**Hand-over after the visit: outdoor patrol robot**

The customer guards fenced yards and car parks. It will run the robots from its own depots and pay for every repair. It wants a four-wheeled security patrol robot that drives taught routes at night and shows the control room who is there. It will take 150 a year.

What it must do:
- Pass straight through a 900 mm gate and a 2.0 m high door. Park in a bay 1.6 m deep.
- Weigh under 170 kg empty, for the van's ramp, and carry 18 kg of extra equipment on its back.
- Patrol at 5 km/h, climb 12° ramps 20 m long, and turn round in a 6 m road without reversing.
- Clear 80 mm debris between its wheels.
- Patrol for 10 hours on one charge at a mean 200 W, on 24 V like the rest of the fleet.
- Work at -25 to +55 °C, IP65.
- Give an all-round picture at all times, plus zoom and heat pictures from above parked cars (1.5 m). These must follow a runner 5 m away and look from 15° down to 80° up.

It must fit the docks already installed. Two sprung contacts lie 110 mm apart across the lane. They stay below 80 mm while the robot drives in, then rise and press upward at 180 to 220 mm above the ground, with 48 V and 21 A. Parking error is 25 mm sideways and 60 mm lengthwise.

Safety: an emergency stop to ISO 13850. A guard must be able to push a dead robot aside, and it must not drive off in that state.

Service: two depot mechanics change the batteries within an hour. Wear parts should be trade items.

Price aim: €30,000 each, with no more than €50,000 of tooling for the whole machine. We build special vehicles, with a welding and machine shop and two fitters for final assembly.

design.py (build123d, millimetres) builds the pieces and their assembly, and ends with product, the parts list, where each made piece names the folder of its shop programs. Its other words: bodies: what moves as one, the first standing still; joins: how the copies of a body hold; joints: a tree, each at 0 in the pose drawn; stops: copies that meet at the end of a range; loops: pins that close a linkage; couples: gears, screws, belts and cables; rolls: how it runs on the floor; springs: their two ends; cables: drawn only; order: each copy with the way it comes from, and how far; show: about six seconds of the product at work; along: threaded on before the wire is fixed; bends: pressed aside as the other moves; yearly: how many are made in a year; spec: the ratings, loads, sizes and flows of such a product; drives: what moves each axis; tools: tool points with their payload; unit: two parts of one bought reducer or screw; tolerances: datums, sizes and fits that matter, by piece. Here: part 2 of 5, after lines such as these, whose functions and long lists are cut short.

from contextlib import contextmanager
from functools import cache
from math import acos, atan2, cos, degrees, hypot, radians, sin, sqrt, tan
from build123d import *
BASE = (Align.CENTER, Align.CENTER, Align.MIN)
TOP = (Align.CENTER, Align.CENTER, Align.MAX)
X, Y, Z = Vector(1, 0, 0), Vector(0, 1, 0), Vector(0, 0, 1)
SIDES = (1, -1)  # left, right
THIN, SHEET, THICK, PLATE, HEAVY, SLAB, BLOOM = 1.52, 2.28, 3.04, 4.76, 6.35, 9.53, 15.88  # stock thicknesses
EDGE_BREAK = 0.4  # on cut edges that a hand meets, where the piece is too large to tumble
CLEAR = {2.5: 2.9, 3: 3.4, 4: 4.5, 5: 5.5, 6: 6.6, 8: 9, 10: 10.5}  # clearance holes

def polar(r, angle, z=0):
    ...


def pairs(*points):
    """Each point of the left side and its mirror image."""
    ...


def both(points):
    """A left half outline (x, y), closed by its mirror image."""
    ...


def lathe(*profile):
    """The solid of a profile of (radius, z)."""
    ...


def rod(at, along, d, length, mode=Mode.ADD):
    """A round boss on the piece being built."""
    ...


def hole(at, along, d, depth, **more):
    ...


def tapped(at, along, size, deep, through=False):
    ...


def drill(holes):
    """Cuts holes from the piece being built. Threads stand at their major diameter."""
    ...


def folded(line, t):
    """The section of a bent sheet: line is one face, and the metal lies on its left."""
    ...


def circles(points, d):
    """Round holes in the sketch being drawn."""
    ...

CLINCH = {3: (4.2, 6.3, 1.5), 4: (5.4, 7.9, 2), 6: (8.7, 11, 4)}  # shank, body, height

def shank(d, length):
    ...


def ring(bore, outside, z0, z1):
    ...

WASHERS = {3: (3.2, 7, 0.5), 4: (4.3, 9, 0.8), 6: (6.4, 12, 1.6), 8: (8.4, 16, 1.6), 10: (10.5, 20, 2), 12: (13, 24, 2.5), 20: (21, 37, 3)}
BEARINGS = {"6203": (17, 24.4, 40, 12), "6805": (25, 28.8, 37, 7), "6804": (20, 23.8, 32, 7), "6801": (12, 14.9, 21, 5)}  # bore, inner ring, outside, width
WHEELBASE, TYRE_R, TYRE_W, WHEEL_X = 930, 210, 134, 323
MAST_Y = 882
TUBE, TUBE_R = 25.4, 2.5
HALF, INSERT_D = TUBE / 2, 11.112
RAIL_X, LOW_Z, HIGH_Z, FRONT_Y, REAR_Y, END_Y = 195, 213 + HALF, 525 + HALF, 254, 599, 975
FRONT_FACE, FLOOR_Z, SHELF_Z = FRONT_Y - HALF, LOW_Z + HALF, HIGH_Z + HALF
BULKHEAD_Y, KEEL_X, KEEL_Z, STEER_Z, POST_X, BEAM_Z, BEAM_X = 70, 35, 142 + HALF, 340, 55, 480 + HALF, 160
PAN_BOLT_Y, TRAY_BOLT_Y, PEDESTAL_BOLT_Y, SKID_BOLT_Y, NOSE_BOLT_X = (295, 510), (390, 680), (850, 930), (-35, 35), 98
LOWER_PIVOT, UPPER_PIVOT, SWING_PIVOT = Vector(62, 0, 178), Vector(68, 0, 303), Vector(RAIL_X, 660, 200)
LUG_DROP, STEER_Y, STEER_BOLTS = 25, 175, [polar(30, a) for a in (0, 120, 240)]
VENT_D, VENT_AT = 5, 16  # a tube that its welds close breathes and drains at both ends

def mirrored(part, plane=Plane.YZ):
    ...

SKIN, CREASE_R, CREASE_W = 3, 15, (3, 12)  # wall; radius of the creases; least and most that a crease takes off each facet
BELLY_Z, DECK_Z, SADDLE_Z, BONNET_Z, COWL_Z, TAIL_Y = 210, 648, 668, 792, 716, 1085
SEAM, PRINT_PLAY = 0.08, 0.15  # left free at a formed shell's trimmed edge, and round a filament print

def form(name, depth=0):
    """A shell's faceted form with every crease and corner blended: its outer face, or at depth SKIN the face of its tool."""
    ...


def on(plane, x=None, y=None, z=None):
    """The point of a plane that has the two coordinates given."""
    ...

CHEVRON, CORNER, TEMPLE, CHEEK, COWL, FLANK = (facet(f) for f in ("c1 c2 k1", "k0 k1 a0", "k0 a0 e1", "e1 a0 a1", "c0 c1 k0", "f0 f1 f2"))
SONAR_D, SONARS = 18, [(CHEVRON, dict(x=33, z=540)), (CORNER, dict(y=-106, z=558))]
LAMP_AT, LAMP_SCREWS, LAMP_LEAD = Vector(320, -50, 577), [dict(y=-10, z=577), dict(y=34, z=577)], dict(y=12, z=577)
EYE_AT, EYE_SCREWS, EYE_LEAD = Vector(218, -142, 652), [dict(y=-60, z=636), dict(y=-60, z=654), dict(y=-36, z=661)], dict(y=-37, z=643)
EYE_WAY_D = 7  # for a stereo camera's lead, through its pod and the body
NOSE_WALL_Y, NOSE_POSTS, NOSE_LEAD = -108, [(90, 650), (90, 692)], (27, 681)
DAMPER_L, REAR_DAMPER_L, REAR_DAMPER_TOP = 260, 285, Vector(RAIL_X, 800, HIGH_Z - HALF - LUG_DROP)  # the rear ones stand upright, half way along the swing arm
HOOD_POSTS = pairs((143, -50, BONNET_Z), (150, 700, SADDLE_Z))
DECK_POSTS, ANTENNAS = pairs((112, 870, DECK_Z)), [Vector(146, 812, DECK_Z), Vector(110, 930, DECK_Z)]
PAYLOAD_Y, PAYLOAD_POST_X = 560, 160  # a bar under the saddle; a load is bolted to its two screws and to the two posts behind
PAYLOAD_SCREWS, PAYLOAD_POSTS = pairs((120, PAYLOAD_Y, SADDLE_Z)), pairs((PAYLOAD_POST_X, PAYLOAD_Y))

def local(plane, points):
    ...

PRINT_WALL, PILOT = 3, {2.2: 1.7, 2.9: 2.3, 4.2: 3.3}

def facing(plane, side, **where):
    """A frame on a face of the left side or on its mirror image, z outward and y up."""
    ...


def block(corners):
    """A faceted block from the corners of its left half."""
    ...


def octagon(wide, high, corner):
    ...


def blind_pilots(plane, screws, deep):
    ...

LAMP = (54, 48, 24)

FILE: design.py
@cache
def make_left_lamp_housing():
    front, lead = Plane(LAMP_AT, x_dir=X, z_dir=-Y), on(CHEEK, **LAMP_LEAD)
    rows = [(0, 0, 76, 64, 10), (9, 0, 90, 76, 14), (44, -6, 96, 76, 14), (92, -32, 70, 52, 10)]  # depth, shift, wide, high, corner
    with BuildPart() as housing:
        loft([front * Pos(shift, 0, -depth) * octagon(*size) for depth, shift, *size in rows], ruled=True)
        loft([Plane.YZ.offset(LAMP_AT.X - 30) * Pos(2, LAMP_AT.Z) * octagon(80, 62, 10), Plane.YZ.offset(225) * Pos(12, LAMP_AT.Z) * octagon(84, 50, 8)], ruled=True)
        add(form("body"), mode=Mode.SUBTRACT)
        with BuildSketch(front):
            RectangleRounded(LAMP[0] + 0.4, LAMP[1] + 0.4, 8)
        extrude(amount=-LAMP[2], mode=Mode.SUBTRACT)
        with BuildSketch(front.offset(-LAMP[2])):
            RectangleRounded(LAMP[0] - 6, LAMP[1] - 6, 8)
        extrude(amount=-28, mode=Mode.SUBTRACT)
        drill(blind_pilots(CHEEK, LAMP_SCREWS, 12) + [hole(lead - CHEEK.z_dir, CHEEK.z_dir, 8, 56)])
    return housing.part


def make_right_lamp_housing():
    return mirrored(make_left_lamp_housing())


def make_lamp():
    with BuildPart() as lamp:
        with BuildSketch():
            RectangleRounded(*LAMP[:2], 8)
        extrude(amount=-LAMP[2])
        with GridLocations(26, 22, 2, 2):
            Cylinder(7.5, 3, align=TOP, mode=Mode.SUBTRACT)
    return lamp.part


def make_lamp_lens():
    return lathe((0, -3), (7.5, -3), (7.5, -0.5), (6, 0.4), (3, 1.1), (0, 1.3))


EYE_D, EYE_L, EYE_FLAT = 26, 34, 11.5  # a flat on the barrel keeps the camera level
EYE_POCKET = (20, 8, 5)  # long, wide, deep: open toward the body, it gives the lead room to turn into the wall
EYE_KNEE = on(TEMPLE, **EYE_LEAD) + TEMPLE.z_dir * EYE_WAY_D / 2


def eye_barrel(play):
    with BuildPart() as barrel:
        Cylinder(EYE_D / 2 + play, EYE_L + 20 * play, align=TOP)
        with Locations((0, EYE_FLAT + play, -EYE_L / 2 - play)):
            Box(EYE_D, EYE_D, EYE_L, align=(Align.CENTER, Align.MIN, Align.MAX), mode=Mode.SUBTRACT)
    return barrel.part


@cache
def make_left_camera_pod():
    front, back = Plane(EYE_AT, x_dir=X, z_dir=-Y), EYE_AT + Y * EYE_L
    way, (long, wide, deep) = EYE_KNEE - back, EYE_POCKET
    with BuildPart() as pod:
        add(front * lathe((0, 0), (17, 0), (21, -4), (24, -40), (25, -112), (16, -150), (0, -150)))
        add(form("body"), mode=Mode.SUBTRACT)
        add(front * eye_barrel(0.1), mode=Mode.SUBTRACT)
        drill(blind_pilots(TEMPLE, EYE_SCREWS, 11) + [hole(back, way, EYE_WAY_D, way.length)])
        with BuildSketch(Plane(on(TEMPLE, **EYE_LEAD), x_dir=TEMPLE.z_dir.cross(TEMPLE.z_dir.cross(way)), z_dir=TEMPLE.z_dir)):
            with Locations(((long - wide) / 2, 0)):
                SlotOverall(long, wide)
        extrude(amount=deep, both=True, mode=Mode.SUBTRACT)
    return pod.part


def make_right_camera_pod():
    return mirrored(make_left_camera_pod())


def make_stereo_camera():
    with BuildPart() as camera:
        add(eye_barrel(0))
        add(lathe((0, 0.1), (10, 0.1), (9, -1.5), (5, -0.5), (0, -0.1)), mode=Mode.SUBTRACT)
    return camera.part


NOSE_SHELF_Z = BEAM_Z + HALF
NAVIGATOR_AT = Vector(0, -42, NOSE_SHELF_Z + THICK)
# One bar joins the stereo pods, which are screwed through the body to its end plates
STEREO_AT = Vector(0, -80, 612)
STEREO_LEGS, STEREO_PLATE = pairs((NOSE_BOLT_X, STEREO_AT.Y)), facing(TEMPLE.offset(-SKIN - SEAM - THICK), 1, y=STEREO_AT.Y, z=STEREO_AT.Z)
STEREO_HALF = STEREO_PLATE.origin.X
STEREO_MITRE, STEREO_BEVEL = (degrees(atan2(-v, TEMPLE.z_dir.X)) for v in (TEMPLE.z_dir.Y, TEMPLE.z_dir.Z))


def stereo_bar_holes():
    return [hole(p + Z * HALF, -Z, PILOT[4.2], 4) for p in feet("GNSS receiver")] + [hole((0, 0, -HALF), Z, VENT_D, 4)]


def make_stereo_bar():
    with BuildPart() as bar:
        with BuildSketch(Plane.YZ):
            RectangleRounded(TUBE, TUBE, TUBE_R)
            offset(amount=-2, mode=Mode.SUBTRACT)
        extrude(amount=STEREO_HALF + TUBE, both=True)
        for s in SIDES:
            split(bisect_by=Plane(X * s * STEREO_HALF, z_dir=sided(TEMPLE.z_dir, s)), keep=Keep.BOTTOM)
        drill(stereo_bar_holes())
    return bar.part


def make_stereo_plate():
    spots = lambda places: local(STEREO_PLATE, (on(TEMPLE, **where) for where in places))
    with BuildPart() as plate:
        with BuildSketch() as face:
            Polygon((-19, -19), (19, -19), (66, 24), (66, 58), (22, 52), (-19, 10), align=None)
            fillet(face.vertices(), 4)
            circles(spots(EYE_SCREWS), CLEAR[4])
            circles(spots([EYE_LEAD]), 17)  # well clear of the lead, which the body's smaller hole guides
        extrude(amount=THICK / 2, both=True)
    return plate.part


def make_nose_shelf():
    """Carries the sensor panel, the navigation computer and the hood's front posts."""
    with BuildPart() as shelf:
        extrude(Plane.YZ * folded([(NOSE_WALL_Y, 706), (NOSE_WALL_Y, NOSE_SHELF_Z), (10, NOSE_SHELF_Z)], THICK), 110, both=True)
        with BuildSketch(Plane.XY.offset(NOSE_SHELF_Z)):
            with Locations((0, 10)):
                RectangleRounded(2 * BEAM_X, 80, 6, align=(Align.CENTER, Align.MAX))
        extrude(amount=THICK)
        with BuildSketch(Plane.XZ.offset(-NOSE_WALL_Y)):
            with Locations((0, 620)):
                RectangleRounded(140, 160, 20)
            with Locations(*pairs(*NOSE_POSTS)):
                Circle(CLEAR[4] / 2)
        extrude(amount=-THICK, mode=Mode.SUBTRACT)
        floor = Z * NOSE_SHELF_Z
        drill([hole(Vector(p.X, p.Y) + floor, Z, CLEAR[6], THICK) for p in pairs((NOSE_BOLT_X, 0)) + HOOD_POSTS[:2] + STEREO_LEGS])
        drill([hole(Vector(NAVIGATOR_AT.X, NAVIGATOR_AT.Y) + p + floor, Z, CLINCH[4][0], THICK) for p in feet("Navigation computer")])
    return shelf.part


# ---------------------------------------------------------------- tail panel
PEDESTAL_TOP = SHELF_Z + SLAB
TAIL = [(0, 544), (138, 555), (151, 563), (161, 592), (155, 615), (96, DECK_Z), (0, DECK_Z)]
TAIL_BROW = TAIL[:4] + [(160, 623), (100, DECK_Z + 10), (0, DECK_Z + 10)]  # its rim stands proud of the deck
TAIL_DEPTH, TAIL_MIDDLE, TAIL_WALL, TONGUE_T = 30, 600, 5, 9
TAIL_SONARS = pairs((88, TAIL_Y + TAIL_DEPTH, TAIL_MIDDLE))
STOP_AT, KEY_AT, ISOLATOR_AT = (Vector(x, TAIL_Y + TAIL_DEPTH, TAIL_MIDDLE) for x in (50, -10, -50))  # a palm's breadth round the stop button is kept clear
TAIL_SWITCHES, TAIL_SCREWS, TONGUE_TOP = [STOP_AT, KEY_AT], pairs((80, END_Y - 22)), 578
ISOLATOR_STUDS, ISOLATOR_L = pairs((12, 0)), 57
TAIL_SEAL, LEDGE_Z = (160, 12, 3), DECK_Z - SKIN - 2  # foam on a ledge under the deck's edge, squeezed by a third


def make_tail_panel():
    rim = Plane((0, TAIL_Y + 0.3, 0), x_dir=-X, z_dir=Y)
    shrunk = lambda wide, high: [(x * wide, TAIL_MIDDLE + (z - TAIL_MIDDLE) * high) for x, z in both(TAIL)]
    with BuildPart() as panel:
        for depth, outline in ((0, both(TAIL_BROW)), (8, both(TAIL_BROW)), (TAIL_DEPTH - 0.3, shrunk(0.76, 0.66))):
            with BuildSketch(rim.offset(depth)):
                Polygon(*outline, align=None)
        loft(ruled=True)
        for depth, wide, high in ((0, 0.96, 0.92), (6, 0.96, 0.92), (TAIL_DEPTH - 0.3 - TAIL_WALL, 0.75, 0.62)):
            with BuildSketch(rim.offset(depth)):
                Polygon(*shrunk(wide, high), align=None)
        loft(ruled=True, mode=Mode.SUBTRACT)
        for p in TAIL_SCREWS:
            with BuildSketch(Plane.YZ.offset(p.X)):
                Polygon((p.Y - 10, PEDESTAL_TOP), (TAIL_Y + 8, PEDESTAL_TOP), (TAIL_Y + TAIL_DEPTH - 2, 570), (TAIL_Y + TAIL_DEPTH - 2, TONGUE_TOP), (p.Y + 50, TONGUE_TOP),
                        (p.Y + 12, PEDESTAL_TOP + TONGUE_T), (p.Y - 10, PEDESTAL_TOP + TONGUE_T), align=None)
            extrude(amount=16, both=True)
        with Locations((0, TAIL_Y - 3, LEDGE_Z)):
            Box(TAIL_SEAL[0] + 8, 24, PRINT_WALL, align=TOP)
        drill([hole(p + Z * PEDESTAL_TOP, Z, CLEAR[6], TONGUE_T) for p in TAIL_SCREWS])
        drill([hole(p, -Y, d, TAIL_WALL + 1) for points, d in ((TAIL_SWITCHES + [ISOLATOR_AT], 22.3), (TAIL_SONARS, SONAR_D + 0.2)) for p in points])
    return panel.part


def make_stop_button():
    return lathe((0, -40), (10.5, -40), (10.5, -14), (11, -14), (11, 0), (14.5, 0), (14.5, 4), (9, 5), (9, 10), (18, 11), (18, 16), (14, 20), (0, 22))


def make_panel_switch(key):
    with BuildPart() as switch:
        add(lathe((0, -26), (10.5, -26), (10.5, -14), (11, -14), (11, 0), (14, 0), (13, 3), (9, 3), (9, 4), (0, 4)))
        if key:
            Box(2, 8, 8, mode=Mode.SUBTRACT)
    return switch.part


def make_battery_isolator():
    """Its neck passes through the panel from inside. It has no handle: a service key turns it, and is drawn out."""
    with BuildPart() as switch:
        add(lathe((0, 12 - ISOLATOR_L), (24, 12 - ISOLATOR_L), (24, -TAIL_WALL), (11, -TAIL_WALL), (11, 8), (0, 8)))
        with Locations((0, 0, 8)):
            Box(3, 10, 6, align=TOP, mode=Mode.SUBTRACT)
        for p in ISOLATOR_STUDS:
            rod(p - Z * ISOLATOR_L, Z, 8, 12)
    return switch.part


def make_switch_nut():
    return ring(22, 28, 0, 5)


def make_antenna():
    with BuildPart() as antenna:
        with BuildSketch(Plane.XZ):
            with BuildLine():
                Polyline((4.8, 66), (5, 30))
                RadiusArc((5, 30), (14, 5), -42)
                Polyline((14, 5), (14, 0), (6, 0), (6, -14), (0, -14), (0, 71))
                RadiusArc((0, 71), (4.8, 66), 5)
            make_face()
        revolve(axis=Axis.Z)
    return antenna.part


def post_holes(length):
    return [tapped((0, 0, 0), Z, 6, 15), tapped((0, 0, length), -Z, 6, 15)]


POST_D, PAYLOAD_BAR, COUNTERSINK = 15.875, (2 * PAYLOAD_POST_X + 20, TUBE, 9.525), 13.5
PAYLOAD_BAR_Z = SADDLE_Z - SKIN - PAYLOAD_BAR[2]
POSTS = {"Bonnet post": BONNET_Z - SKIN - NOSE_SHELF_Z - THICK, "Saddle post": SADDLE_Z - SKIN - SHELF_Z - THICK, "Deck post": DECK_Z - SKIN - PEDESTAL_TOP,
         "Payload post": PAYLOAD_BAR_Z - SHELF_Z - THICK}
STEREO_LEG_L = STEREO_AT.Z - HALF - NAVIGATOR_AT.Z
PAYLOAD_BAR_HOLES = [hole((p.X, 0, PAYLOAD_BAR[2]), -Z, CLEAR[6], PAYLOAD_BAR[2], countersink=COUNTERSINK) for p in PAYLOAD_POSTS]
PAYLOAD_BAR_HOLES += [tapped((p.X, 0, PAYLOAD_BAR[2]), -Z, 6, PAYLOAD_BAR[2], through=True) for p in PAYLOAD_SCREWS]


def make_post(name):
    with BuildPart() as post:
        Cylinder(POST_D / 2, POSTS[name], align=BASE)
        drill(post_holes(POSTS[name]))
    return post.part


def make_stereo_leg():
    with BuildPart() as leg:
        Cylinder(POST_D / 2, STEREO_LEG_L, align=BASE)
        drill(post_holes(STEREO_LEG_L)[:1])
    return leg.part


def make_payload_bar():
    with BuildPart() as bar:
        Box(*PAYLOAD_BAR, align=BASE)
        drill(PAYLOAD_BAR_HOLES)
        with Locations(*((p.X, 0, PAYLOAD_BAR[2]) for p in PAYLOAD_POSTS)):
            Cone(0, COUNTERSINK / 2, COUNTERSINK / 2, align=TOP, mode=Mode.SUBTRACT)
    return bar.part


# ---------------------------------------------------------------- wheels: 145/75 R8; z outward from the tyre's middle
BEAD_R, RIM_R, RIM_HALF, LUGS, TREAD = 101.5, 115, 48, 46, 7
HUB_FACE, PAD_TOP, PILOT_D, WHEEL_BOLTS = 30, 44, 48, [polar(35, 72 * k) for k in range(5)]


def make_tyre():
    crown, side = TYRE_R - TREAD, TYRE_W / 2
    with BuildPart() as tyre:
        with BuildSketch(Plane.XZ) as section:
            with BuildLine():
                Polyline((RIM_R + 1, RIM_HALF), (BEAD_R, RIM_HALF), (BEAD_R, RIM_HALF - 12), (RIM_R + 4, RIM_HALF - 10))
                Spline((RIM_R + 4, RIM_HALF - 10), (160, side - 9), (crown - 16, side - 20), (crown - 9, 0), tangents=((0.6, 1), (0, -1)))
                Line((crown - 9, 0), (crown, 0))
                Spline((crown, 0), (crown - 2, 32), (crown - 9, side - 11), (165, side), (130, side - 6), (RIM_R + 1, RIM_HALF), tangents=((0, 1), (-0.5, -1)))
            make_face()
            mirror(about=Plane.XZ)
        revolve(axis=Axis.Z)
        rows = [(0, 0, 0, 21, 0), (23, 0.9, 4.5, 21, 0.5), (-23, 0.9, -4.5, 21, 0.5), (47, 4.6, 14, 24, 0), (-47, 4.6, -14, 24, 0)]  # across, drop, lean, width, stagger
        blocks = []
        for across, drop, lean, wide, stagger in rows:
            w, bow = wide / 2, 7 if stagger else -7
            face = Plane((TYRE_R - drop - 0.45, 0, across), x_dir=Y, z_dir=X.rotate(Axis.Y, -lean))
            outline = Face(Wire.make_polygon([(-10 - bow / 2, -w), (10 - bow / 2, -w), (10 + bow / 2, 0), (10 - bow / 2, w), (-10 - bow / 2, w), (bow / 2 - 10, 0)]))
            lug = Solid.extrude(face * outline, face.z_dir * (-20 if abs(across) > 40 else -11))
            blocks += [lug.rotate(Axis.Z, (k + stagger) * 360 / LUGS) for k in range(LUGS)]
        add(blocks, clean=False)
    return tyre.part


def make_rim():
    lip = RIM_HALF + 5
    outside = [(RIM_R - 1, lip), (RIM_R, lip - 2), (RIM_R, RIM_HALF), (BEAD_R, RIM_HALF), (BEAD_R, 26), (96, 18)]
    inside = [(92, 18), (97, 28), (98, RIM_HALF - 3), (104, RIM_HALF + 2), (107, lip)]
    flip = lambda points: [(r, -z) for r, z in reversed(points)]
    with BuildPart() as rim:
        add(lathe(*outside, *flip(outside), *flip(inside), *inside))
        add(lathe((PILOT_D / 2, HUB_FACE), (46, HUB_FACE), (44, PAD_TOP + 3), (41, PAD_TOP + 6), (PILOT_D / 2 + 1, PAD_TOP + 6), (PILOT_D / 2, PAD_TOP + 5)))
        with BuildSketch(Plane.YZ.offset(40)):
            Polygon((-13, HUB_FACE + 1), (13, HUB_FACE + 1), (13, 38), (7, 46), (3, 46), (2, 44), (-2, 44), (-3, 46), (-7, 46), (-13, 38), align=None)
        spoke = extrude(amount=59, mode=Mode.PRIVATE)
        with PolarLocations(0, 5):
            add(spoke)
        drill([h for p in WHEEL_BOLTS for h in (hole(p + Z * HUB_FACE, Z, CLEAR[8], 20), hole(p + Z * PAD_TOP, Z, 14, 8))])
        rod((*tuple(polar(99, 36))[:2], 31), polar(-1, 36, 0.5), 7, 22)  # valve
    return rim.part


HUB_IN, HUB_OUT, HUB_FLANGE, HUB_BORE, HUB_SEATS = -16, 48, 18, 39.98, (-16, 14)  # the bore is N7 for the bearings
HUB_HOLES = [tapped(p + Z * HUB_FACE, -Z, 8, HUB_FACE - HUB_FLANGE, through=True) for p in WHEEL_BOLTS]
NUT_SEAT, HALF_SHAFT_D, KEY = HUB_SEATS[1] + BEARINGS["6203"][3], 20, (6, 6, 28)
HUB_OUTSIDE = [(25.5, HUB_IN), (26, HUB_IN + 0.5), (26, HUB_FLANGE), (44.5, HUB_FLANGE), (45, HUB_FLANGE + 0.5), (45, HUB_FACE - 0.5), (44.5, HUB_FACE),
               (PILOT_D / 2 - 0.05, HUB_FACE), (PILOT_D / 2 - 0.05, HUB_OUT - 1), (PILOT_D / 2 - 1.05, HUB_OUT)]
HUB_MOUTH = [(HUB_BORE / 2 + 0.5, HUB_OUT), (HUB_BORE / 2, HUB_OUT - 0.5)]
FRONT_HUB_INSIDE = [*HUB_MOUTH, (HUB_BORE / 2, HUB_SEATS[1]), (17, HUB_SEATS[1]), (17, HUB_IN + 12), (HUB_BORE / 2, HUB_IN + 12), (HUB_BORE / 2, HUB_IN + 0.5), (HUB_BORE / 2 + 0.5, HUB_IN)]
REAR_HUB_INSIDE = [*HUB_MOUTH, (HUB_BORE / 2, NUT_SEAT), (HALF_SHAFT_D / 2, NUT_SEAT), (HALF_SHAFT_D / 2, HUB_IN + 0.5), (HALF_SHAFT_D / 2 + 0.5, HUB_IN)]
KEYWAY_TO = HALF_SHAFT_D / 2 + 2.8


def make_front_hub():
    with BuildPart() as hub:
        add(lathe(*HUB_OUTSIDE, *FRONT_HUB_INSIDE))
        drill(HUB_HOLES)
    return hub.part


def make_rear_hub():
    with BuildPart() as hub:
        add(lathe(*HUB_OUTSIDE, *REAR_HUB_INSIDE))
        with Locations((0, 0, HUB_IN)):
            Box(KEYWAY_TO, KEY[0], NUT_SEAT - HUB_IN, align=(Align.MIN, Align.CENTER, Align.MIN), mode=Mode.SUBTRACT)
        drill(HUB_HOLES)
    return hub.part


CAP_L, CAP_LIP, CAP_RECESS = 9, (46, 2), (34, 9)  # the lip stops it, and lets a blade prise it off
CAP_TOP = CAP_L + CAP_LIP[1]
HUB_CAP = [(HUB_BORE / 2 - 0.5, 0), (HUB_BORE / 2 + 0.04, 0.54), (HUB_BORE / 2 + 0.04, CAP_L), (CAP_LIP[0] / 2, CAP_L), (CAP_LIP[0] / 2, CAP_TOP - 0.5), (CAP_LIP[0] / 2 - 0.5, CAP_TOP)]
SPACER = (17.5, 22.225, HUB_SEATS[1] - HUB_IN - 12)


def make_hub_cap():
    return lathe(*HUB_CAP, (0, CAP_TOP), (0, CAP_RECESS[1]), (CAP_RECESS[0] / 2, CAP_RECESS[1]), (CAP_RECESS[0] / 2, 0))


HUB_WASHER = (13, 35, 5)  # DIN 6340; it and the washer at the shaft's shoulder spread the nut's grip over the hub


def make_hub_washer():
    return ring(*HUB_WASHER[:2], 0, HUB_WASHER[2])


def make_bearing_spacer():
    return ring(*SPACER[:2], 0, SPACER[2])


# ---------------------------------------------------------------- front suspension and steering
KINGPIN_X, LOWER_BALL_Z, UPPER_BALL_Z = 286, 152, 272
ROD_ENDS = {10: (28, 10.5, 19, 16, 24, 48), 16: (42, 15, 28.5, 22, 35, 66)}  # head across and wide, ball; from the ball to its spacer's face, to the face that it is screwed into, to the shank's tip
(BALL_HALF, ROD_END_SEAT), (LOWER_BALL_HALF, LOWER_SEAT) = (sizes[3:5] for sizes in ROD_ENDS.values())  # the lower wishbone carries the spring, and takes the M16
KNUCKLE, KNUCKLE_SLOT = (31.75, 38.1), (22, 3)  # bar; slot for the steering arm
KNUCKLE_LOW, KNUCKLE_SEAT = LOWER_BALL_Z + LOWER_BALL_HALF - TYRE_R, UPPER_BALL_Z - BALL_HALF - HEAVY - TYRE_R
TIE_Y, TIE_OUT, TIE_IN, TIE_RISE = 100, 250, 16, 31  # the tie rods slope like the wishbones, so that the wheels keep their toe over bumps
TIE_Z = TYRE_R + KNUCKLE_SEAT - BALL_HALF
TIE_BALLS = Vector(TIE_IN, TIE_Y, TIE_Z + TIE_RISE), Vector(TIE_OUT, TIE_Y, TIE_Z)
TIE_SLOPE = degrees(atan2(TIE_RISE, TIE_OUT - TIE_IN))
STUB_D, STUB_THREAD, BALL_WASHER = 17, 16.5, (10.5, 30, 2.5)  # the washer is wider than the lower ball, and keeps the wishbone on should that pull out
KNUCKLE_HOLES = [hole((KNUCKLE[0] / 2, 0, 0), -X, STUB_D - 0.5, KNUCKLE[0], ream=STUB_D), tapped((0, 0, KNUCKLE_LOW), Z, 10, 20), tapped((0, 0, KNUCKLE_SEAT), -Z, 10, 19)]


def make_knuckle():
    """The origin is where the kingpin axis crosses the axle."""
    with BuildPart() as knuckle:
        with Locations((0, 0, KNUCKLE_LOW)):
            Box(*KNUCKLE, KNUCKLE_SEAT + KNUCKLE_SLOT[1] - KNUCKLE_LOW, align=BASE)
        with Locations((0, 0, KNUCKLE_SEAT)):
            Box(KNUCKLE_SLOT[0] + 0.2, KNUCKLE[1], KNUCKLE_SLOT[1], align=BASE, mode=Mode.SUBTRACT)
        drill(KNUCKLE_HOLES)
    return knuckle.part


def make_steering_arm():
    w, eye = KNUCKLE_SLOT[0] / 2, Vector(TIE_OUT - KINGPIN_X, TIE_Y)
    with BuildPart() as arm:
        with BuildSketch() as face:
            Polygon((-w, -18), (w, -18), (w, 28), (eye.X + 12, eye.Y + 6), (eye.X - 12, eye.Y - 6), (-w, 24), align=None)
            with Locations(eye):
                Circle(14)
            circles([(0, 0), eye], CLEAR[10])
        extrude(amount=HEAVY / 2, both=True)
    return arm.part


SHAFT_D, STEER_KEY_L, HORN_R, PINCH_Y, SLIT, PITMAN_HALF = HALF_SHAFT_D, 14, 19, 19, 3, 19  # the steering gearmotor's output, and the arm that is keyed and pinched on it
HORNS = pairs((TIE_IN, TIE_Y - STEER_Y))
PITMAN_HOLES = [hole((0, 0, BLOOM), -Z, SHAFT_D - 0.5, BLOOM, ream=SHAFT_D), *(tapped(p + Z * BLOOM, -Z, 10, BLOOM, through=True) for p in HORNS),
                hole((PITMAN_HALF, PINCH_Y, BLOOM / 2), -X, CLEAR[8], PITMAN_HALF), tapped((-PITMAN_HALF, PINCH_Y, BLOOM / 2), X, 8, PITMAN_HALF, through=True)]


def pitman_blank():
    with BuildPart() as arm:
        with BuildSketch() as face:
            Polygon(*both([(TIE_IN, HORNS[0].Y - HORN_R), (TIE_IN + 14, HORNS[0].Y + 12), (13, -36), (PITMAN_HALF, -10), (PITMAN_HALF, PINCH_Y + 9)]), align=None)
            with Locations(*HORNS):
                Circle(HORN_R)
        extrude(amount=BLOOM)
    return arm.part


def make_pitman_arm():
    with BuildPart() as arm:
        add(pitman_blank())
        Box(SLIT, PINCH_Y + 9, BLOOM, align=(Align.CENTER, Align.MIN, Align.MIN), mode=Mode.SUBTRACT)
        Box(KEY[0], KEYWAY_TO, BLOOM, align=(Align.CENTER, Align.MAX, Align.MIN), mode=Mode.SUBTRACT)
        drill(PITMAN_HOLES)
    return arm.part


STEER_LOCK = 34  # the controller's; a kerb that slips the clutch can turn the arm one degree more
LOCK_HORN = Y * STEER_Y + HORNS[0].rotate(Axis.Z, STEER_LOCK + 1)


def make_lock_stop():
    """An arch under the steering plate, whose legs stop the pitman arm. Drawn in the robot's x and z."""
    x, foot = LOCK_HORN.X + HORN_R, TIE_BALLS[0].Z + BALL_HALF + 3
    with BuildPart() as stop:
        with BuildSketch() as face:
            Polygon(*both([(x + 4, STEER_Z), (x + 20, STEER_Z - 16), (x + 12, foot), (x, foot), (x, STEER_Z - 18)]), align=None)
            fillet(face.vertices().filter_by(lambda v: abs(v.Y - STEER_Z + 17) < 2), 8)
        extrude(amount=SLAB / 2, both=True)
    return stop.part


def stub_profile():
    """Along z, from the kingpin axis outward."""
    inner, outer, seat, r = -KNUCKLE[0] / 2, KNUCKLE[0] / 2, WHEEL_X - KINGPIN_X + HUB_IN, STUB_D / 2
    end = WHEEL_X - KINGPIN_X + NUT_SEAT
    return [(5, inner - 19), (6, inner - 18), (6, inner + 1), (r - 0.52, inner + 1), (r - 0.02, inner + 1.5), (r - 0.02, outer), (12, outer), (12, seat),
            (r - 0.01, seat), (r - 0.01, end - 1.5), (r - 0.51, end - 1), (6, end - 1), (6, end + 17), (5, end + 18)]


def make_stub_axle():
    profile = stub_profile()
    return lathe((0, profile[0][1]), *profile, (0, profile[-1][1]))


def make_rod_end(d):
    """A male rod end: the ball's middle is the origin, the shank points to -x."""
    head, wide, ball, _, _, reach = ROD_ENDS[d]
    with BuildPart() as housing:
        Cylinder(head / 2, wide)
        rod((3 - head / 2, 0, 0), -X, d, reach + 3 - head / 2)
        Sphere(ball / 2 + 0.05, mode=Mode.SUBTRACT)
    return housing.part


def make_rod_end_ball(d):
    """With its misalignment spacers, which take an M10 screw."""
    _, _, across, half, _, _ = ROD_ENDS[d]
    neck, foot = 0.31 * across, 4 + d / 2
    with BuildPart() as ball:
        Sphere(across / 2)
        add(lathe((0, -half), (foot, -half), (foot, 3 - half), (neck, 6 - half), (neck, half - 6), (foot, half - 3), (foot, half), (0, half)))
        Cylinder(5.05, 2 * half, mode=Mode.SUBTRACT)
    return ball.part


def make_ball_washer():
    return ring(*BALL_WASHER[:2], 0, BALL_WASHER[2])


TIE_D, TIE_L = 15.875, (TIE_BALLS[1] - TIE_BALLS[0]).length - 2 * ROD_END_SEAT  # the toe is set by half turns of a rod end
TIE_HOLES = [tapped((0, 0, 0), Z, 10, 28), tapped((0, 0, TIE_L), -Z, 10, 28)]


def make_tie_rod():
    with BuildPart() as tie:
        Cylinder(TIE_D / 2, TIE_L, align=BASE)
        drill(TIE_HOLES)
    return tie.part


# Wishbones are drawn with the pivot along y and the ball on +x.
PIVOT_D, BUSH_SEAT, BUSH_L, BUSH_FLANGE, PIVOT_SHAFT_D = 22.225, 17, 8, 1, 15
SHIM = (8.4, 22, 1)  # at each end of a pivot; 0.5 to 1.5 thick, chosen to fill the gap that welding leaves
PIVOT_SHAFT_L, SLEEVE_L = 2 * (BULKHEAD_Y - SHIM[2]), TUBE - 2 * SHIM[2]
PIVOT_TUBE_L, SWING_EYE_L = PIVOT_SHAFT_L - 2 * (BUSH_FLANGE + 0.2), SLEEVE_L - 2 * (BUSH_FLANGE + 0.3)
LOWER_ARM, UPPER_ARM = Vector(KINGPIN_X, 0, LOWER_BALL_Z) - LOWER_PIVOT, Vector(KINGPIN_X, 0, UPPER_BALL_Z) - UPPER_PIVOT
LEG_D, HOOP_D, LEG_WALL, LEG_Y, LEG_SPLAY, LEG_START = 19.05, 15.875, 1.6, 44, 8, 6  # the legs meet the end block beside its thread, with room for their welds
BLOCK, BLOCK_L, BOSS_D, BOSS_L, BOSS_START, HOOP_START = 31.75, 70, 19.05, 38, 3, 8
BLOCK_X = LOWER_ARM.length - LOWER_SEAT - BLOCK
LEG_L, HOOP_X = BLOCK_X / cos(radians(LEG_SPLAY)), UPPER_ARM.length - ROD_END_SEAT - BOSS_L - BOSS_START
ARM_EYE, BRIDGE = Vector(112, 0, 34), (48, 66)
BUSH = [(BUSH_SEAT / 2 - 0.45, -BUSH_L), (BUSH_SEAT / 2 + 0.04, 0.5 - BUSH_L), (BUSH_SEAT / 2 + 0.04, 0), (11.5, 0), (11.5, BUSH_FLANGE)]
BUSH_BORE = PIVOT_SHAFT_D + 0.06


def pivot_bore(length):
    return [hole((0, 0, length / 2), -Z, BUSH_SEAT - 0.5, length, ream=BUSH_SEAT)]


def make_pivot_tube():
    return ring(BUSH_SEAT, PIVOT_D, -PIVOT_TUBE_L / 2, PIVOT_TUBE_L / 2)


def make_swing_eye():
    return ring(BUSH_SEAT, PIVOT_D, -SWING_EYE_L / 2, SWING_EYE_L / 2)


def make_bush():
    return lathe(*BUSH, (BUSH_BORE / 2, BUSH_FLANGE), (BUSH_BORE / 2, -BUSH_L))


def shaft_profile(length):
    r, end = PIVOT_SHAFT_D / 2, length / 2
    return [(r - 0.5, -end), (r, 0.5 - end), (r, end - 0.5), (r - 0.5, end)]


PIVOT_SHAFT_HOLES = [tapped(Z * s * PIVOT_SHAFT_L / 2, Z * -s, 8, 17) for s in SIDES]


def make_pivot_shaft():
    with BuildPart() as shaft:
        add(lathe((0, -PIVOT_SHAFT_L / 2), *shaft_profile(PIVOT_SHAFT_L), (0, PIVOT_SHAFT_L / 2)))
        drill(PIVOT_SHAFT_HOLES)
    return shaft.part


SLEEVE_BORE = 8.2


def make_swing_sleeve():
    return lathe(*shaft_profile(SLEEVE_L), (SLEEVE_BORE / 2, SLEEVE_L / 2), (SLEEVE_BORE / 2, -SLEEVE_L / 2))


def make_pivot_shim():
    return ring(*SHIM[:2], 0, SHIM[2])


# A damper's fork clamps a sleeve, which turns in a PTFE-lined bush in the lug
FOOT_R, FOOT_BUSH, FOOT_SLEEVE = 14, (14, 16, 10), (10.1, 13.97, 10.6)


def foot_seat(at):
    return [hole(Vector(at) + Z * SLAB / 2, -Z, FOOT_BUSH[1] - 0.5, SLAB, ream=FOOT_BUSH[1])]


def make_damper_bush():
    return ring(FOOT_BUSH[0] + 0.02, FOOT_BUSH[1] + 0.04, -FOOT_BUSH[2] / 2, FOOT_BUSH[2] / 2)


def make_damper_sleeve():
    return ring(*FOOT_SLEEVE[:2], -FOOT_SLEEVE[2] / 2, FOOT_SLEEVE[2] / 2)


LEG_NOTCH = [hole(X.rotate(Axis.Y, -LEG_SPLAY) * 14, -X.rotate(Axis.Y, -LEG_SPLAY), PIVOT_D, 28)]
HOOP_NOTCH = [hole((0, LEG_Y + 10, 0), -Y, PIVOT_D, 2 * LEG_Y + 20)]
BOSS_HOLES = [tapped((0, 0, BOSS_START + BOSS_L), -Z, 10, 26), hole((0, 12, 0), -Y, HOOP_D, 24)]
BLOCK_HOLES = [tapped((BLOCK / 2, 0, 0), -X, 16, BLOCK, through=True)]


def make_arm_leg():
    """Along z from the pivot's axis; notched for the pivot tube, mitred for the end block."""
    with BuildPart() as leg:
        add(ring(LEG_D - 2 * LEG_WALL, LEG_D, LEG_START, LEG_L + 5))
        split(bisect_by=Plane((0, 0, LEG_L), z_dir=Z.rotate(Axis.Y, -LEG_SPLAY)), keep=Keep.BOTTOM)
        drill(LEG_NOTCH)
    return leg.part


def make_arm_block():
    with BuildPart() as bar:
        Box(BLOCK, BLOCK, BLOCK_L)
        drill(BLOCK_HOLES)
    return bar.part

def make_arm_bridge():
    with BuildPart() as plate:
        with BuildSketch() as face:
            Trapezoid(BRIDGE[1] + 6, BRIDGE[0], 90 - LEG_SPLAY, rotation=-90)
            fillet(face.vertices(), 3)
        extrude(amount=THICK)
    return plate.part


def make_arm_lug():
    foot = LEG_D / 2 + THICK - ARM_EYE.Z
    with BuildPart() as lug:
        with BuildSketch():
            Polygon((-19, foot), (19, foot), (FOOT_R - 0.5, 3.5), (0.5 - FOOT_R, 3.5), align=None)
            Circle(FOOT_R)
        extrude(amount=SLAB / 2, both=True)
        drill(foot_seat((0, 0)))
    return lug.part


def make_arm_hoop():
    with BuildPart() as hoop:
        with BuildLine() as path:
            Line((HOOP_START, -LEG_Y), (HOOP_X - LEG_Y, -LEG_Y))
            ThreePointArc((HOOP_X - LEG_Y, -LEG_Y), (HOOP_X, 0), (HOOP_X - LEG_Y, LEG_Y))
            Line((HOOP_X - LEG_Y, LEG_Y), (HOOP_START, LEG_Y))
        with BuildSketch(Plane((HOOP_START, -LEG_Y, 0), z_dir=X)):
            Circle(HOOP_D / 2)
            Circle(HOOP_D / 2 - LEG_WALL, mode=Mode.SUBTRACT)
        sweep()
        drill(HOOP_NOTCH)
    return hoop.part


def make_arm_boss():
    """Along z from the hoop's centre line."""
    with BuildPart() as boss:
        rod((0, 0, BOSS_START), Z, BOSS_D, BOSS_L)
        drill(BOSS_HOLES)
    return boss.part


# The coil-over dampers: z from the top eye to the fork, x along both pins.
SPRING_L, SPRING_D, SPRING_WIRE, FORK_W = 138, 54, 7, 22  # both springs are this long at ride height
COIL_OVERS = {"Damper": (DAMPER_L, 50, 18.5, 18.5, 9), "Rear damper": (REAR_DAMPER_L, 95, 23, 15, 8)}  # between eyes, from the top eye to the spring, stroke in and out, coils
PISTON_Z, BUMP_STOP_D = 100, 26  # from the spring's top; the rubber on each rod
BUMP_STOP_L = {"Damper": 51, "Rear damper": 46}  # it takes the last 12 of the stroke in front and the last 8 behind
EYE_BUSH, EYE_SHIM = (14, 20, 19.4), (10.5, 20, 0.5)  # the top eye's rubber; shims fill the room between its sleeve and the welded lugs
EYE_SLEEVE_L = TUBE - 2 * EYE_SHIM[2]


def make_damper_rod(kind):
    seat = COIL_OVERS[kind][1]
    piston = seat + PISTON_Z
    with BuildPart() as top:
        add(lathe((0, 8), (9, 8), (9, seat - 6), (27.5, seat - 4), (27.5, seat), (19.5, seat), (19.5, seat + 4), (5, seat + 4), (5, piston), (11, piston), (11, piston + 10), (0, piston + 10)))
        Cylinder(13, EYE_BUSH[2], rotation=(0, 90, 0))
        Cylinder(EYE_BUSH[1] / 2, TUBE, rotation=(0, 90, 0), mode=Mode.SUBTRACT)
    return top.part


def make_bump_stop(kind):
    r, top = BUMP_STOP_D / 2, COIL_OVERS[kind][1] + 4
    tip = top + BUMP_STOP_L[kind]
    return lathe((5, top), (r, top), (r, tip - 12), (r - 4, tip), (5, tip))


def make_damper_eye_bush():
    return ring(EYE_BUSH[0] + 0.04, EYE_BUSH[1], -EYE_BUSH[2] / 2, EYE_BUSH[2] / 2)


def make_damper_eye_sleeve():
    return ring(10.2, EYE_BUSH[0], -EYE_SLEEVE_L / 2, EYE_SLEEVE_L / 2)


def make_damper_shim():
    return ring(*EYE_SHIM[:2], 0, EYE_SHIM[2])


def make_damper_tube(kind):
    long, spring_top, bump, droop, _ = COIL_OVERS[kind]
    seat, top, floor = spring_top + SPRING_L, spring_top + PISTON_Z - droop, spring_top + PISTON_Z + 10 + bump
    with BuildPart() as tube:
        add(lathe((5.05, top - 20), (14, top - 20), (14, seat - 4), (19.5, seat - 4), (19.5, seat), (28, seat), (28, seat + 5), (19, seat + 7), (19, seat + 13), (14, seat + 13),
                  (14, long - 26), (10, long - 21), (0, long - 21), (0, floor), (11.05, floor), (11.05, top), (5.05, top)))
        with BuildSketch(Plane.YZ):
            with Locations((0, long - 6)):
                SlotOverall(38, 26, rotation=90)
        extrude(amount=FORK_W / 2, both=True)
        with Locations((0, 0, long - 18)):
            Box(FOOT_SLEEVE[2] + 0.04, 30, 40, align=BASE, mode=Mode.SUBTRACT)
        rod((-FORK_W, 0, long), X, 10.2, 2 * FORK_W, Mode.SUBTRACT)
    return tube.part


def make_damper_spring(kind):
    with BuildPart() as spring:
        with BuildLine() as coil:
            Helix(SPRING_L / COIL_OVERS[kind][4], SPRING_L, (SPRING_D - SPRING_WIRE) / 2)
        with BuildSketch(Plane(coil.line @ 0, z_dir=coil.line % 0)):
            Circle(SPRING_WIRE / 2)
        sweep(is_frenet=True)
        Box(2 * SPRING_D, 2 * SPRING_D, SPRING_L, align=BASE, mode=Mode.INTERSECT)
    return spring.part


GEARMOTOR_HOLES = [tapped(p, Z, 6, 13) for p in STEER_BOLTS]
PITMAN_Z = TIE_BALLS[0].Z + BALL_HALF - STEER_Z - HEAVY  # from the gearmotor's face
GEARMOTOR_H, CAN_AT, CAN_L = 64, Vector(32, -35, 36), 110


def make_steering_gearmotor():
    """Worm box with its output's neck, and the motor."""
    with BuildPart() as case:
        Cylinder(42, GEARMOTOR_H, align=BASE)
        chamfer(case.edges().group_by(Axis.Z)[-1], 6)
        Cylinder(18, -PITMAN_Z - BLOOM - 6, align=TOP)
        rod(CAN_AT + Y * 75, -Y, 34, 75)
        rod(CAN_AT, -Y, 60, CAN_L)
        drill(GEARMOTOR_HOLES + [hole((0, 0, PITMAN_Z), Z, SHAFT_D + 4.1, GEARMOTOR_H - PITMAN_Z), hole((0, 0, 24), Z, 50, 22)])
    return case.part


STEER_KEY = Pos(0, 0.3 - KEYWAY_TO, PITMAN_Z + BLOOM / 2) * Rot(0, 0, -90)


def make_steering_output():
    r, shoulder = SHAFT_D / 2 - 0.01, PITMAN_Z + BLOOM
    with BuildPart() as shaft:
        add(lathe((0, PITMAN_Z), (r - 0.5, PITMAN_Z), (r, PITMAN_Z + 0.5), (r, shoulder), (SHAFT_D / 2 + 2, shoulder),
                  (SHAFT_D / 2 + 2, 24.1), (24, 24.1), (24, 45.9), (SHAFT_D / 2 + 2, 45.9), (SHAFT_D / 2 + 2, GEARMOTOR_H - 1), (0, GEARMOTOR_H - 1)))
        with Locations(STEER_KEY):
            add(make_key(STEER_KEY_L), mode=Mode.SUBTRACT)
    return shaft.part


def make_angle_sensor():
    return lathe((0, 0), (22, 0), (22, 3), (18, 3), (18, 18), (0, 18))


# ---------------------------------------------------------------- swing arm and transaxle
AXLE = Vector(0, WHEELBASE, TYRE_R)
AXLE_D, CLAMP, CLAMP_BOLT, CLAMP_GAP = 40, (25.4, 76, 31.75), 29, 1  # half clamp: along the axle, high, thick
ARM_END_Y, SWING_TUBE_D, SWING_TUBE_WALL, SWING_TUBE_AT = WHEELBASE - CLAMP_GAP / 2 - CLAMP[2], 31.75, 2.5, (712, 203)
REAR_DAMPER_FOOT = REAR_DAMPER_TOP - Z * REAR_DAMPER_L
SWING_TUBE_L = 2 * RAIL_X - SLAB
SWING_PLATE_HOLES = foot_seat((REAR_DAMPER_FOOT.Y, REAR_DAMPER_FOOT.Z))
SADDLE_HOLES = [tapped((0, s * CLAMP_BOLT, CLAMP_GAP / 2), Z, 8, 20) for s in SIDES]
CLAMP_HOLES = [hole((0, s * CLAMP_BOLT, CLAMP_GAP / 2), Z, CLEAR[8], CLAMP[2]) for s in SIDES]


def make_swing_plate():
    """Drawn in the robot's y and z."""
    pivot = (SWING_PIVOT.Y, SWING_PIVOT.Z)
    with BuildPart() as plate:
        with BuildSketch():
            Polygon((pivot[0], pivot[1] - 19), (REAR_DAMPER_FOOT.Y, pivot[1] - 19), (ARM_END_Y, TYRE_R - 19), (ARM_END_Y, TYRE_R + 19), (700, TYRE_R + 19), (pivot[0], pivot[1] + 19), align=None)
            with Locations(pivot):
                Circle(19)
            circles([pivot], PIVOT_D + 0.2)
            circles([(758, 205), (838, 207), (870, 209)], 20)
        extrude(amount=SLAB / 2, both=True)
        drill(SWING_PLATE_HOLES)
    return plate.part


def make_swing_tube():
    return ring(SWING_TUBE_D - 2 * SWING_TUBE_WALL, SWING_TUBE_D, -SWING_TUBE_L / 2, SWING_TUBE_L / 2)


def half_clamp(holes):
    with BuildPart() as clamp:
        with Locations((0, 0, CLAMP_GAP / 2)):
            Box(*CLAMP, align=BASE)
        Cylinder(AXLE_D / 2, CLAMP[0], rotation=(0, 90, 0), mode=Mode.SUBTRACT)
        drill(holes)
    return clamp.part


def make_axle_saddle():
    return half_clamp(SADDLE_HOLES)


def make_axle_clamp():
    return half_clamp(CLAMP_HOLES)


# The transaxle is drawn along z, which is the robot's x; its x and y are the robot's y and z.
FINAL_RATIO, FIRST_RATIO, FINAL_R, LAY_R = 5, 8, 62.5, 56
LAY_AT = polar(FINAL_R * (1 + 1 / FINAL_RATIO), 92)
MOTOR_AT = LAY_AT + polar(LAY_R * (1 + 1 / FIRST_RATIO), 170)
GEARBOX, MOTOR_D, MOTOR_END, BRAKE_END, TUBE_END = (-115, -35), 105, 112, 148, 276
AXLE_BEARINGS = (TUBE_END - 22, 8 - TUBE_END, GEARBOX[1] + 2, GEARBOX[0] - 16)


def gear_room(more):
    with BuildSketch() as outline:
        for at, r in (((0, 0), FINAL_R), (LAY_AT, LAY_R), (MOTOR_AT, MOTOR_D / 2 - 5)):
            with Locations(at):
                Circle(r + more)
    return outline.sketch


def make_transaxle_case():
    near, far = GEARBOX
    with BuildPart() as case:
        extrude(Plane.XY.offset(near) * gear_room(6), far - near)
        Cylinder(AXLE_D / 2, 2 * TUBE_END)
        for z, long in ((TUBE_END - 30, 30), (-TUBE_END, 30), (near - 22, far - near + 44)):
            rod((0, 0, z), Z, 56, long)
        extrude(Plane.XY.offset(near + 5) * gear_room(2), far - near - 10, mode=Mode.SUBTRACT)
        drill([hole((0, 0, -TUBE_END), Z, 30, 2 * TUBE_END), hole(MOTOR_AT + Z * (far - 5), Z, 15.1, 5), hole(LAY_AT + Z * (near + 1.5), Z, 15.1, far - near - 3)])
        drill([hole((0, 0, z), Z, 47, 14) for z in AXLE_BEARINGS] + [hole((0, 0, s * TUBE_END), Z * -s, 42, 7) for s in SIDES])
    return case.part


def make_axle_bearing():
    return ring(25.06, 47, 0, 14)


def make_axle_seal():
    """Its lip is drawn free; the 25 shaft widens it."""
    return lathe((11.6, 1.5), (13, 0), (15, 0), (15, 4), (19, 4), (19, 0), (21, 0), (21, 7), (13, 7), (13, 4))


SHOULDER, SHAFT_TIP = HUB_IN - WASHERS[20][2], NUT_SEAT + 21


def half_shaft(root):
    """Along z from the wheel's middle plane; root is where it ends in the differential."""
    r = HALF_SHAFT_D / 2 - 0.02
    with BuildPart() as shaft:
        add(lathe((0, root), (12.5, root), (12.5, SHOULDER), (r, SHOULDER), (r, NUT_SEAT - 1.5), (r - 0.5, NUT_SEAT - 1), (6, NUT_SEAT - 1), (6, SHAFT_TIP - 1), (5, SHAFT_TIP), (0, SHAFT_TIP)))
        with Locations((KEYWAY_TO - 0.3, 0, 4)):
            add(make_key(), mode=Mode.SUBTRACT)
    return shaft.part


def make_key(length=KEY[2]):
    with BuildPart() as key:
        with BuildSketch(Plane.YZ):
            SlotOverall(length, KEY[0], rotation=90)
        extrude(amount=-KEY[1])
    return key.part


DIFFERENTIAL = (GEARBOX[0] + 6, GEARBOX[1] - 24)
DIFFERENTIAL_MID = sum(DIFFERENTIAL) / 2


def make_left_half_shaft():
    return half_shaft(DIFFERENTIAL_MID + 1 - WHEEL_X)


def make_right_half_shaft():
    return half_shaft(1 - DIFFERENTIAL_MID - WHEEL_X)


def make_differential():
    near, far = DIFFERENTIAL
    return lathe((12.55, near), (FINAL_R - 0.1, near), (FINAL_R - 0.1, near + 18), (40, near + 18), (36, far - 8), (17, far), (12.5, far), (12.5, DIFFERENTIAL_MID), (12.55, DIFFERENTIAL_MID))


def make_layshaft():
    near, far = GEARBOX
    r = FINAL_R / FINAL_RATIO - 0.1
    return lathe((0, near + 1.6), (7.5, near + 1.6), (7.5, near + 5.1), (r, near + 5.1), (r, far - 21), (LAY_R - 0.1, far - 21), (LAY_R - 0.1, far - 7), (7.5, far - 7), (7.5, far - 1.6), (0, far - 1.6))


def make_motor_stator():
    start, r = GEARBOX[1], MOTOR_D / 2
    return lathe((7.55, start), (r, start), (r, MOTOR_END - 3), (r - 3, MOTOR_END), (7.55, MOTOR_END), (7.55, MOTOR_END - 10), (r - 5, MOTOR_END - 10), (r - 5, 78), (36.5, 78), (36.5, -12),
                 (r - 5, -12), (r - 5, start + 8), (7.55, start + 8))


def make_motor_rotor():
    pinion = LAY_R / FIRST_RATIO - 0.1
    return lathe((0, GEARBOX[1] - 22), (pinion, GEARBOX[1] - 22), (pinion, GEARBOX[1] - 6), (7.5, GEARBOX[1] - 6), (7.5, -12), (36, -12), (36, 78), (18, 78), (18, 98), (7.5, 98),
                 (7.5, BRAKE_END - 1), (3, BRAKE_END - 1), (3, BRAKE_END + 10), (0, BRAKE_END + 10))


def make_brake_disc():
    return lathe((7.5, MOTOR_END + 0.2), (36, MOTOR_END + 0.2), (36, MOTOR_END + 6), (14, MOTOR_END + 6), (14, MOTOR_END + 12), (7.5, MOTOR_END + 12))


def make_brake_plate():
    return ring(30, 78, MOTOR_END + 6.2, MOTOR_END + 11)


RELEASE_SWING, RELEASE_PIN, RELEASE_T, RELEASE_W = 30, (36, 5), 3, 18  # the hand lever's throw; its stop pin: from the axis, across; the lever: thick, wide
RELEASE_SWITCH, RELEASE_SWITCH_AT = (20, 10, 6.5), Vector(56, -16, BRAKE_END)  # on a lug under the lever


def make_brake_coil():
    with BuildPart() as coil:
        add(lathe((39, MOTOR_END), (44, MOTOR_END), (44, BRAKE_END), (8, BRAKE_END), (8, MOTOR_END + 14), (15, MOTOR_END + 14), (15, MOTOR_END + 11), (39, MOTOR_END + 11)))
        rod((-RELEASE_PIN[0], 0, BRAKE_END), Z, RELEASE_PIN[1], RELEASE_T + 1)
        with Locations(RELEASE_SWITCH_AT - Vector(5, 4)):
            Box(36, 18, 4, align=TOP)
    return coil.part


def make_brake_release_switch():
    """Closed only while the lever is down on its plunger, so that a lifted lever or a broken lead trips the safety relay."""
    with BuildPart() as switch:
        with Locations(RELEASE_SWITCH_AT):
            Box(*RELEASE_SWITCH, align=BASE)
        rod(RELEASE_SWITCH_AT + Vector(4, 0, RELEASE_T - 1), Y, 3, -RELEASE_SWITCH_AT.Y - RELEASE_W / 2)
    return switch.part


def make_brake_release_lever():
    """Points to the tail. Held up, its ramps keep the brake off, so that the robot can be pushed, and its switch locks the drive out. Let go, it springs back."""
    with BuildPart() as lever:
        with BuildSketch(Plane.XY.offset(BRAKE_END + 0.05)):
            Circle(44)
            SlotCenterPoint((60, 0), (120, 0), RELEASE_W)
            circles([(0, 0)], 48.1)
            SlotArc(Edge.make_circle(RELEASE_PIN[0], start_angle=180 - RELEASE_SWING, end_angle=180), RELEASE_PIN[1] + 0.06, mode=Mode.SUBTRACT)
        extrude(amount=RELEASE_T - 0.1)
    return lever.part


def make_motor_encoder():
    rim = BRAKE_END + RELEASE_T
    return lathe((3.05, BRAKE_END), (24, BRAKE_END), (24, rim), (28, rim), (28, rim + 2), (24, rim + 2), (24, BRAKE_END + 16), (0, BRAKE_END + 16), (0, BRAKE_END + 11), (3.05, BRAKE_END + 11))


# ---------------------------------------------------------------- mast
MAST = Vector(0, MAST_Y)
MAST_D, SLEEVE_D, MAST_WALL, MAST_STEP, MAST_LAP, HEAD_Z = 114.3, 120.65, 3, 1035, 70, 1285
SLEEVE_WALL, SPIGOT_D, SOCKET_D = PLATE, 113.2, 113.3  # both tubes are turned at the lap, and the upper one stands on the lower one's end
HEAD_SEAL, HEAD_GROOVE = (98, 2.5), (3.175, 2)  # O-ring under the head: bore and cord; its groove: wide and deep
MAST_FOOT, MAST_TOP, HARNESS_D, CAP_BORE, PEDESTAL_FRONT = PEDESTAL_TOP + SLAB, HEAD_Z - SEAM, 60, 50, 785
FOOT_BOLTS, HEAD_BOLTS = [polar(72.5, 30 + 60 * k) for k in range(6)], [polar(42, 45 + 90 * k) for k in range(4)]
LAP_SCREWS = [(polar(1, angle), MAST_STEP + up) for angle in (65, 115) for up in (15, MAST_LAP - 15)]
POD_SCREW_Z, POD_LEAD_Z, POD_LEAD_D = (852, 1012), 950, 16
PEDESTAL_BOLTS = pairs(*((RAIL_X, y) for y in PEDESTAL_BOLT_Y))
PEDESTAL_HOLES = [tapped(MAST + p + Z * SLAB, -Z, 8, SLAB, through=True) for p in FOOT_BOLTS] + [tapped(p + Z * SLAB, -Z, 6, SLAB, through=True) for p in TAIL_SCREWS]
PEDESTAL_HOLES += [hole((p.X, p.Y, SLAB), -Z, CLEAR[6], SLAB) for p in PEDESTAL_BOLTS + DECK_POSTS]
MAST_CAP_HOLES = [tapped(p + Z * SLAB, -Z, 6, SLAB, through=True) for p in HEAD_BOLTS]
LOWER_MAST_HOLES = [hole(way * MAST_D / 2 + Z * (z - MAST_FOOT), -way, d, MAST_WALL + 2)
                    for way, z, d in [*((*s, PILOT[4.2]) for s in LAP_SCREWS), *((Y, z, PILOT[4.2]) for z in POD_SCREW_Z), (Y, POD_LEAD_Z, POD_LEAD_D)]]
UPPER_MAST_HOLES = [hole(way * SLEEVE_D / 2 + Z * (z - MAST_STEP), -way, CLEAR[4], SLEEVE_WALL + 1) for way, z in LAP_SCREWS]
LOWER_MAST_L, UPPER_MAST_L = MAST_STEP + MAST_LAP - MAST_FOOT, MAST_TOP - MAST_STEP
SPIGOT = [(SPIGOT_D / 2 - 0.5, LOWER_MAST_L), (SPIGOT_D / 2, LOWER_MAST_L - 0.5), (SPIGOT_D / 2, LOWER_MAST_L - MAST_LAP - 1), (MAST_D / 2, LOWER_MAST_L - MAST_LAP - 2)]
SOCKET = [(SOCKET_D / 2 + 1, 0), (SOCKET_D / 2, 1), (SOCKET_D / 2, MAST_LAP), (SLEEVE_D / 2 - SLEEVE_WALL, MAST_LAP)]


def make_pedestal():
    """Takes the mast's load to the rails."""
    front, back = PEDESTAL_FRONT, END_Y + HALF
    with BuildPart() as plate:
        with BuildSketch() as face:
            Polygon(*both([(110, front), (RAIL_X + HALF, PEDESTAL_BOLT_Y[0] - 16), (RAIL_X + HALF, PEDESTAL_BOLT_Y[1] + 16), (110, back)]), align=None)
            fillet(face.vertices(), 10)
            circles([MAST], HARNESS_D)
            with Locations(*pairs((155, MAST_Y + 8))):
                SlotOverall(90, 40, rotation=90, mode=Mode.SUBTRACT)
        extrude(amount=SLAB)
        drill(PEDESTAL_HOLES)
    return plate.part


def make_mast_flange():
    with BuildPart() as flange:
        with BuildSketch():
            Circle(85)
            circles([(0, 0)], HARNESS_D)
            circles(FOOT_BOLTS, CLEAR[8])
        extrude(amount=SLAB)
    return flange.part


def make_lower_mast():
    with BuildPart() as tube:
        add(lathe(*SPIGOT, (MAST_D / 2, 0), (MAST_D / 2 - MAST_WALL, 0), (MAST_D / 2 - MAST_WALL, LOWER_MAST_L)))
        drill(LOWER_MAST_HOLES)
    return tube.part


def make_upper_mast():
    with BuildPart() as tube:
        add(lathe(*SOCKET, (SLEEVE_D / 2 - SLEEVE_WALL, UPPER_MAST_L), (SLEEVE_D / 2, UPPER_MAST_L), (SLEEVE_D / 2, 0)))
        chamfer(tube.edges().filter_by(GeomType.CIRCLE).group_by(SortBy.RADIUS)[-1], EDGE_BREAK)
        drill(UPPER_MAST_HOLES)
    return tube.part


def make_mast_cap():
    with BuildPart() as cap:
        add(ring(CAP_BORE, SLEEVE_D - 2 * SLEEVE_WALL - 0.2, 0, SLAB))
        add(ring(sum(HEAD_SEAL) - HEAD_GROOVE[0], sum(HEAD_SEAL) + HEAD_GROOVE[0], SLAB - HEAD_GROOVE[1], SLAB), mode=Mode.SUBTRACT)
        drill(MAST_CAP_HOLES)
    return cap.part


HEAD_RING_D, HEAD_ENTRY = 112, 24  # across; its sealed bore, which the mast's cables pass
HEAD_RING = [(CAP_BORE / 2 - 1.2, -SKIN - SLAB), (CAP_BORE / 2 - 0.2, 1 - SKIN - SLAB), (CAP_BORE / 2 - 0.2, 0), (HEAD_RING_D / 2, 0), (HEAD_RING_D / 2, PLATE)]
HEAD_VENT_AT, HEAD_VENT = Vector(0, -19.5), (6, 6, 10, 4)  # the sealed head breathes into the mast through a membrane: thread, its length, across flats, high
HEAD_RING_HOLES = [hole(p + Z * PLATE, -Z, CLEAR[6], PLATE) for p in HEAD_BOLTS]
HEAD_RING_HOLES += [tapped(HEAD_VENT_AT + Z * PLATE, -Z, HEAD_VENT[0], HEAD_VENT[1] + 2) | {"depth": PLATE + SKIN + SLAB + 2}]


def make_head_ring():
    """Spreads the posts' grip over the head's floor. Its spigot stands in the mast's cap in thermal paste, and leads the head's heat into the mast."""
    with BuildPart() as disc:
        add(lathe(*HEAD_RING, (HEAD_ENTRY / 2, PLATE), (HEAD_ENTRY / 2, -SKIN - SLAB)))
        drill(HEAD_RING_HOLES)
    return disc.part


def make_head_vent():
    """It seals on an O-ring under its head."""
    thread, long, flats, high = HEAD_VENT
    with BuildPart() as vent:
        with BuildSketch():
            RegularPolygon(flats / 2, 6, major_radius=False)
        extrude(amount=high)
        add(lathe(*shank(thread, long), (0, 0)))
    return vent.part


COLLAR_SEAL, COLLAR_SEAL_Z = (114, 2.5), 23


def make_mast_collar():
    bore, floor = MAST_D / 2 + 0.2, MAST_D / 2 + 0.8 * COLLAR_SEAL[1]
    with BuildPart() as collar:
        add(lathe((bore, 0), (bore, 32), (68, 32), (72, 28), (74, 15), (78, 14), (80, 10), (80, 0), (77, 0), (77, 9), (71, 12), (69, 27), (bore + 3.5, 29), (bore + 3.5, 0)))
        add(ring(MAST_D, 2 * floor, COLLAR_SEAL_Z - 1.6, COLLAR_SEAL_Z + 1.6), mode=Mode.SUBTRACT)
        with BuildPart() as cowl:
            add(lathe((bore, 31), (bore, 60), (65, 60), (69, 56), (71, 31)))
            split(bisect_by=Plane((0, 8, 60), z_dir=(0, -1, -1)))
    return collar.part


POD_FACE = Plane((0, 120, 905), x_dir=-X, z_dir=(0, 121, 44))  # y from the mast's axis
POD_BUTTON, POD_SPEAKER, POD_SEAT, POD_BACK = on(POD_FACE, x=0, z=932), on(POD_FACE, x=0, z=976), MAST_D / 2 + 6, 36


def make_mast_pod():
    face = lambda x, z, depth=0: on(POD_FACE.offset(-depth), x=x, z=z)
    with BuildPart() as pod:
        add(block([(28, 45, 1030), (46, 25, 1005), (48, 25, 905), (30, 40, 868), (38, 74, 1000), (42, 96, 900), (26, 110, 880), face(22, 1026), face(28, 905)]))
        add(block([(26, 45, 885), (24, 96, 885), (22, 94, 850), (16, 66, 830), (20, 45, 830)]))
        add(block([(39, 20, 998), (41, 20, 903), (33, 72, 996), (37, 93, 903), (22, 104, 888), (26, 40, 884), face(20, 1000, PRINT_WALL), face(25, 908, PRINT_WALL)]), mode=Mode.SUBTRACT)
        split(bisect_by=Plane.XZ.reverse().offset(POD_BACK))
        Cylinder(MAST_D / 2 + 0.05, HEAD_Z, align=BASE, mode=Mode.SUBTRACT)
        chamfer(pod.faces().filter_by(GeomType.CYLINDER)[0].outer_wire().edges().filter_by(lambda e: e.center().Y > POD_BACK + 0.1), 1.2)
        drill([h for z in POD_SCREW_Z for h in (hole((0, 50, z), Y, CLEAR[4], 20), hole((0, POD_SEAT, z), Y, 9, 50))])
        grille = [POD_SPEAKER + POD_FACE.x_dir * p.X + POD_FACE.y_dir * p.Y for p in [Vector()] + [polar(8, 60 * k) for k in range(6)]]
        drill([hole(p, -POD_FACE.z_dir, d, PRINT_WALL) for p, d in [(POD_BUTTON, 22.3), *((p, 4) for p in grille)]])
    return pod.part


def make_intercom():
    return lathe((0, -14), (10, -14), (10, -8), (17, -3), (17, 0), (14, 0), (5, -3), (0, -3))


# ---------------------------------------------------------------- panoramic head: z from the mast's top, bearings from straight ahead
BAND_Z, LID_Z, LIP_Z, LID_TOP, LIP_R = 115, 233, 243, 283, 111
PORT_Z, LOW_PORT_Z, LED_Z, PORT_D, PORT_DEPTH, WINDOW_D, WINDOW_T, DIMPLE_D = 192, 148, 217, 50, 7, 28, 2, 14
CARRIER_Z, CARRIER_TOP, CARRIER_R, CARRIER_WALL, LOW_SEAT_R, HUB_BOSS = 113, 214, 70, 4, 62, 14
SEAL_CORD, SEAL_GROOVE = 2, 1.6
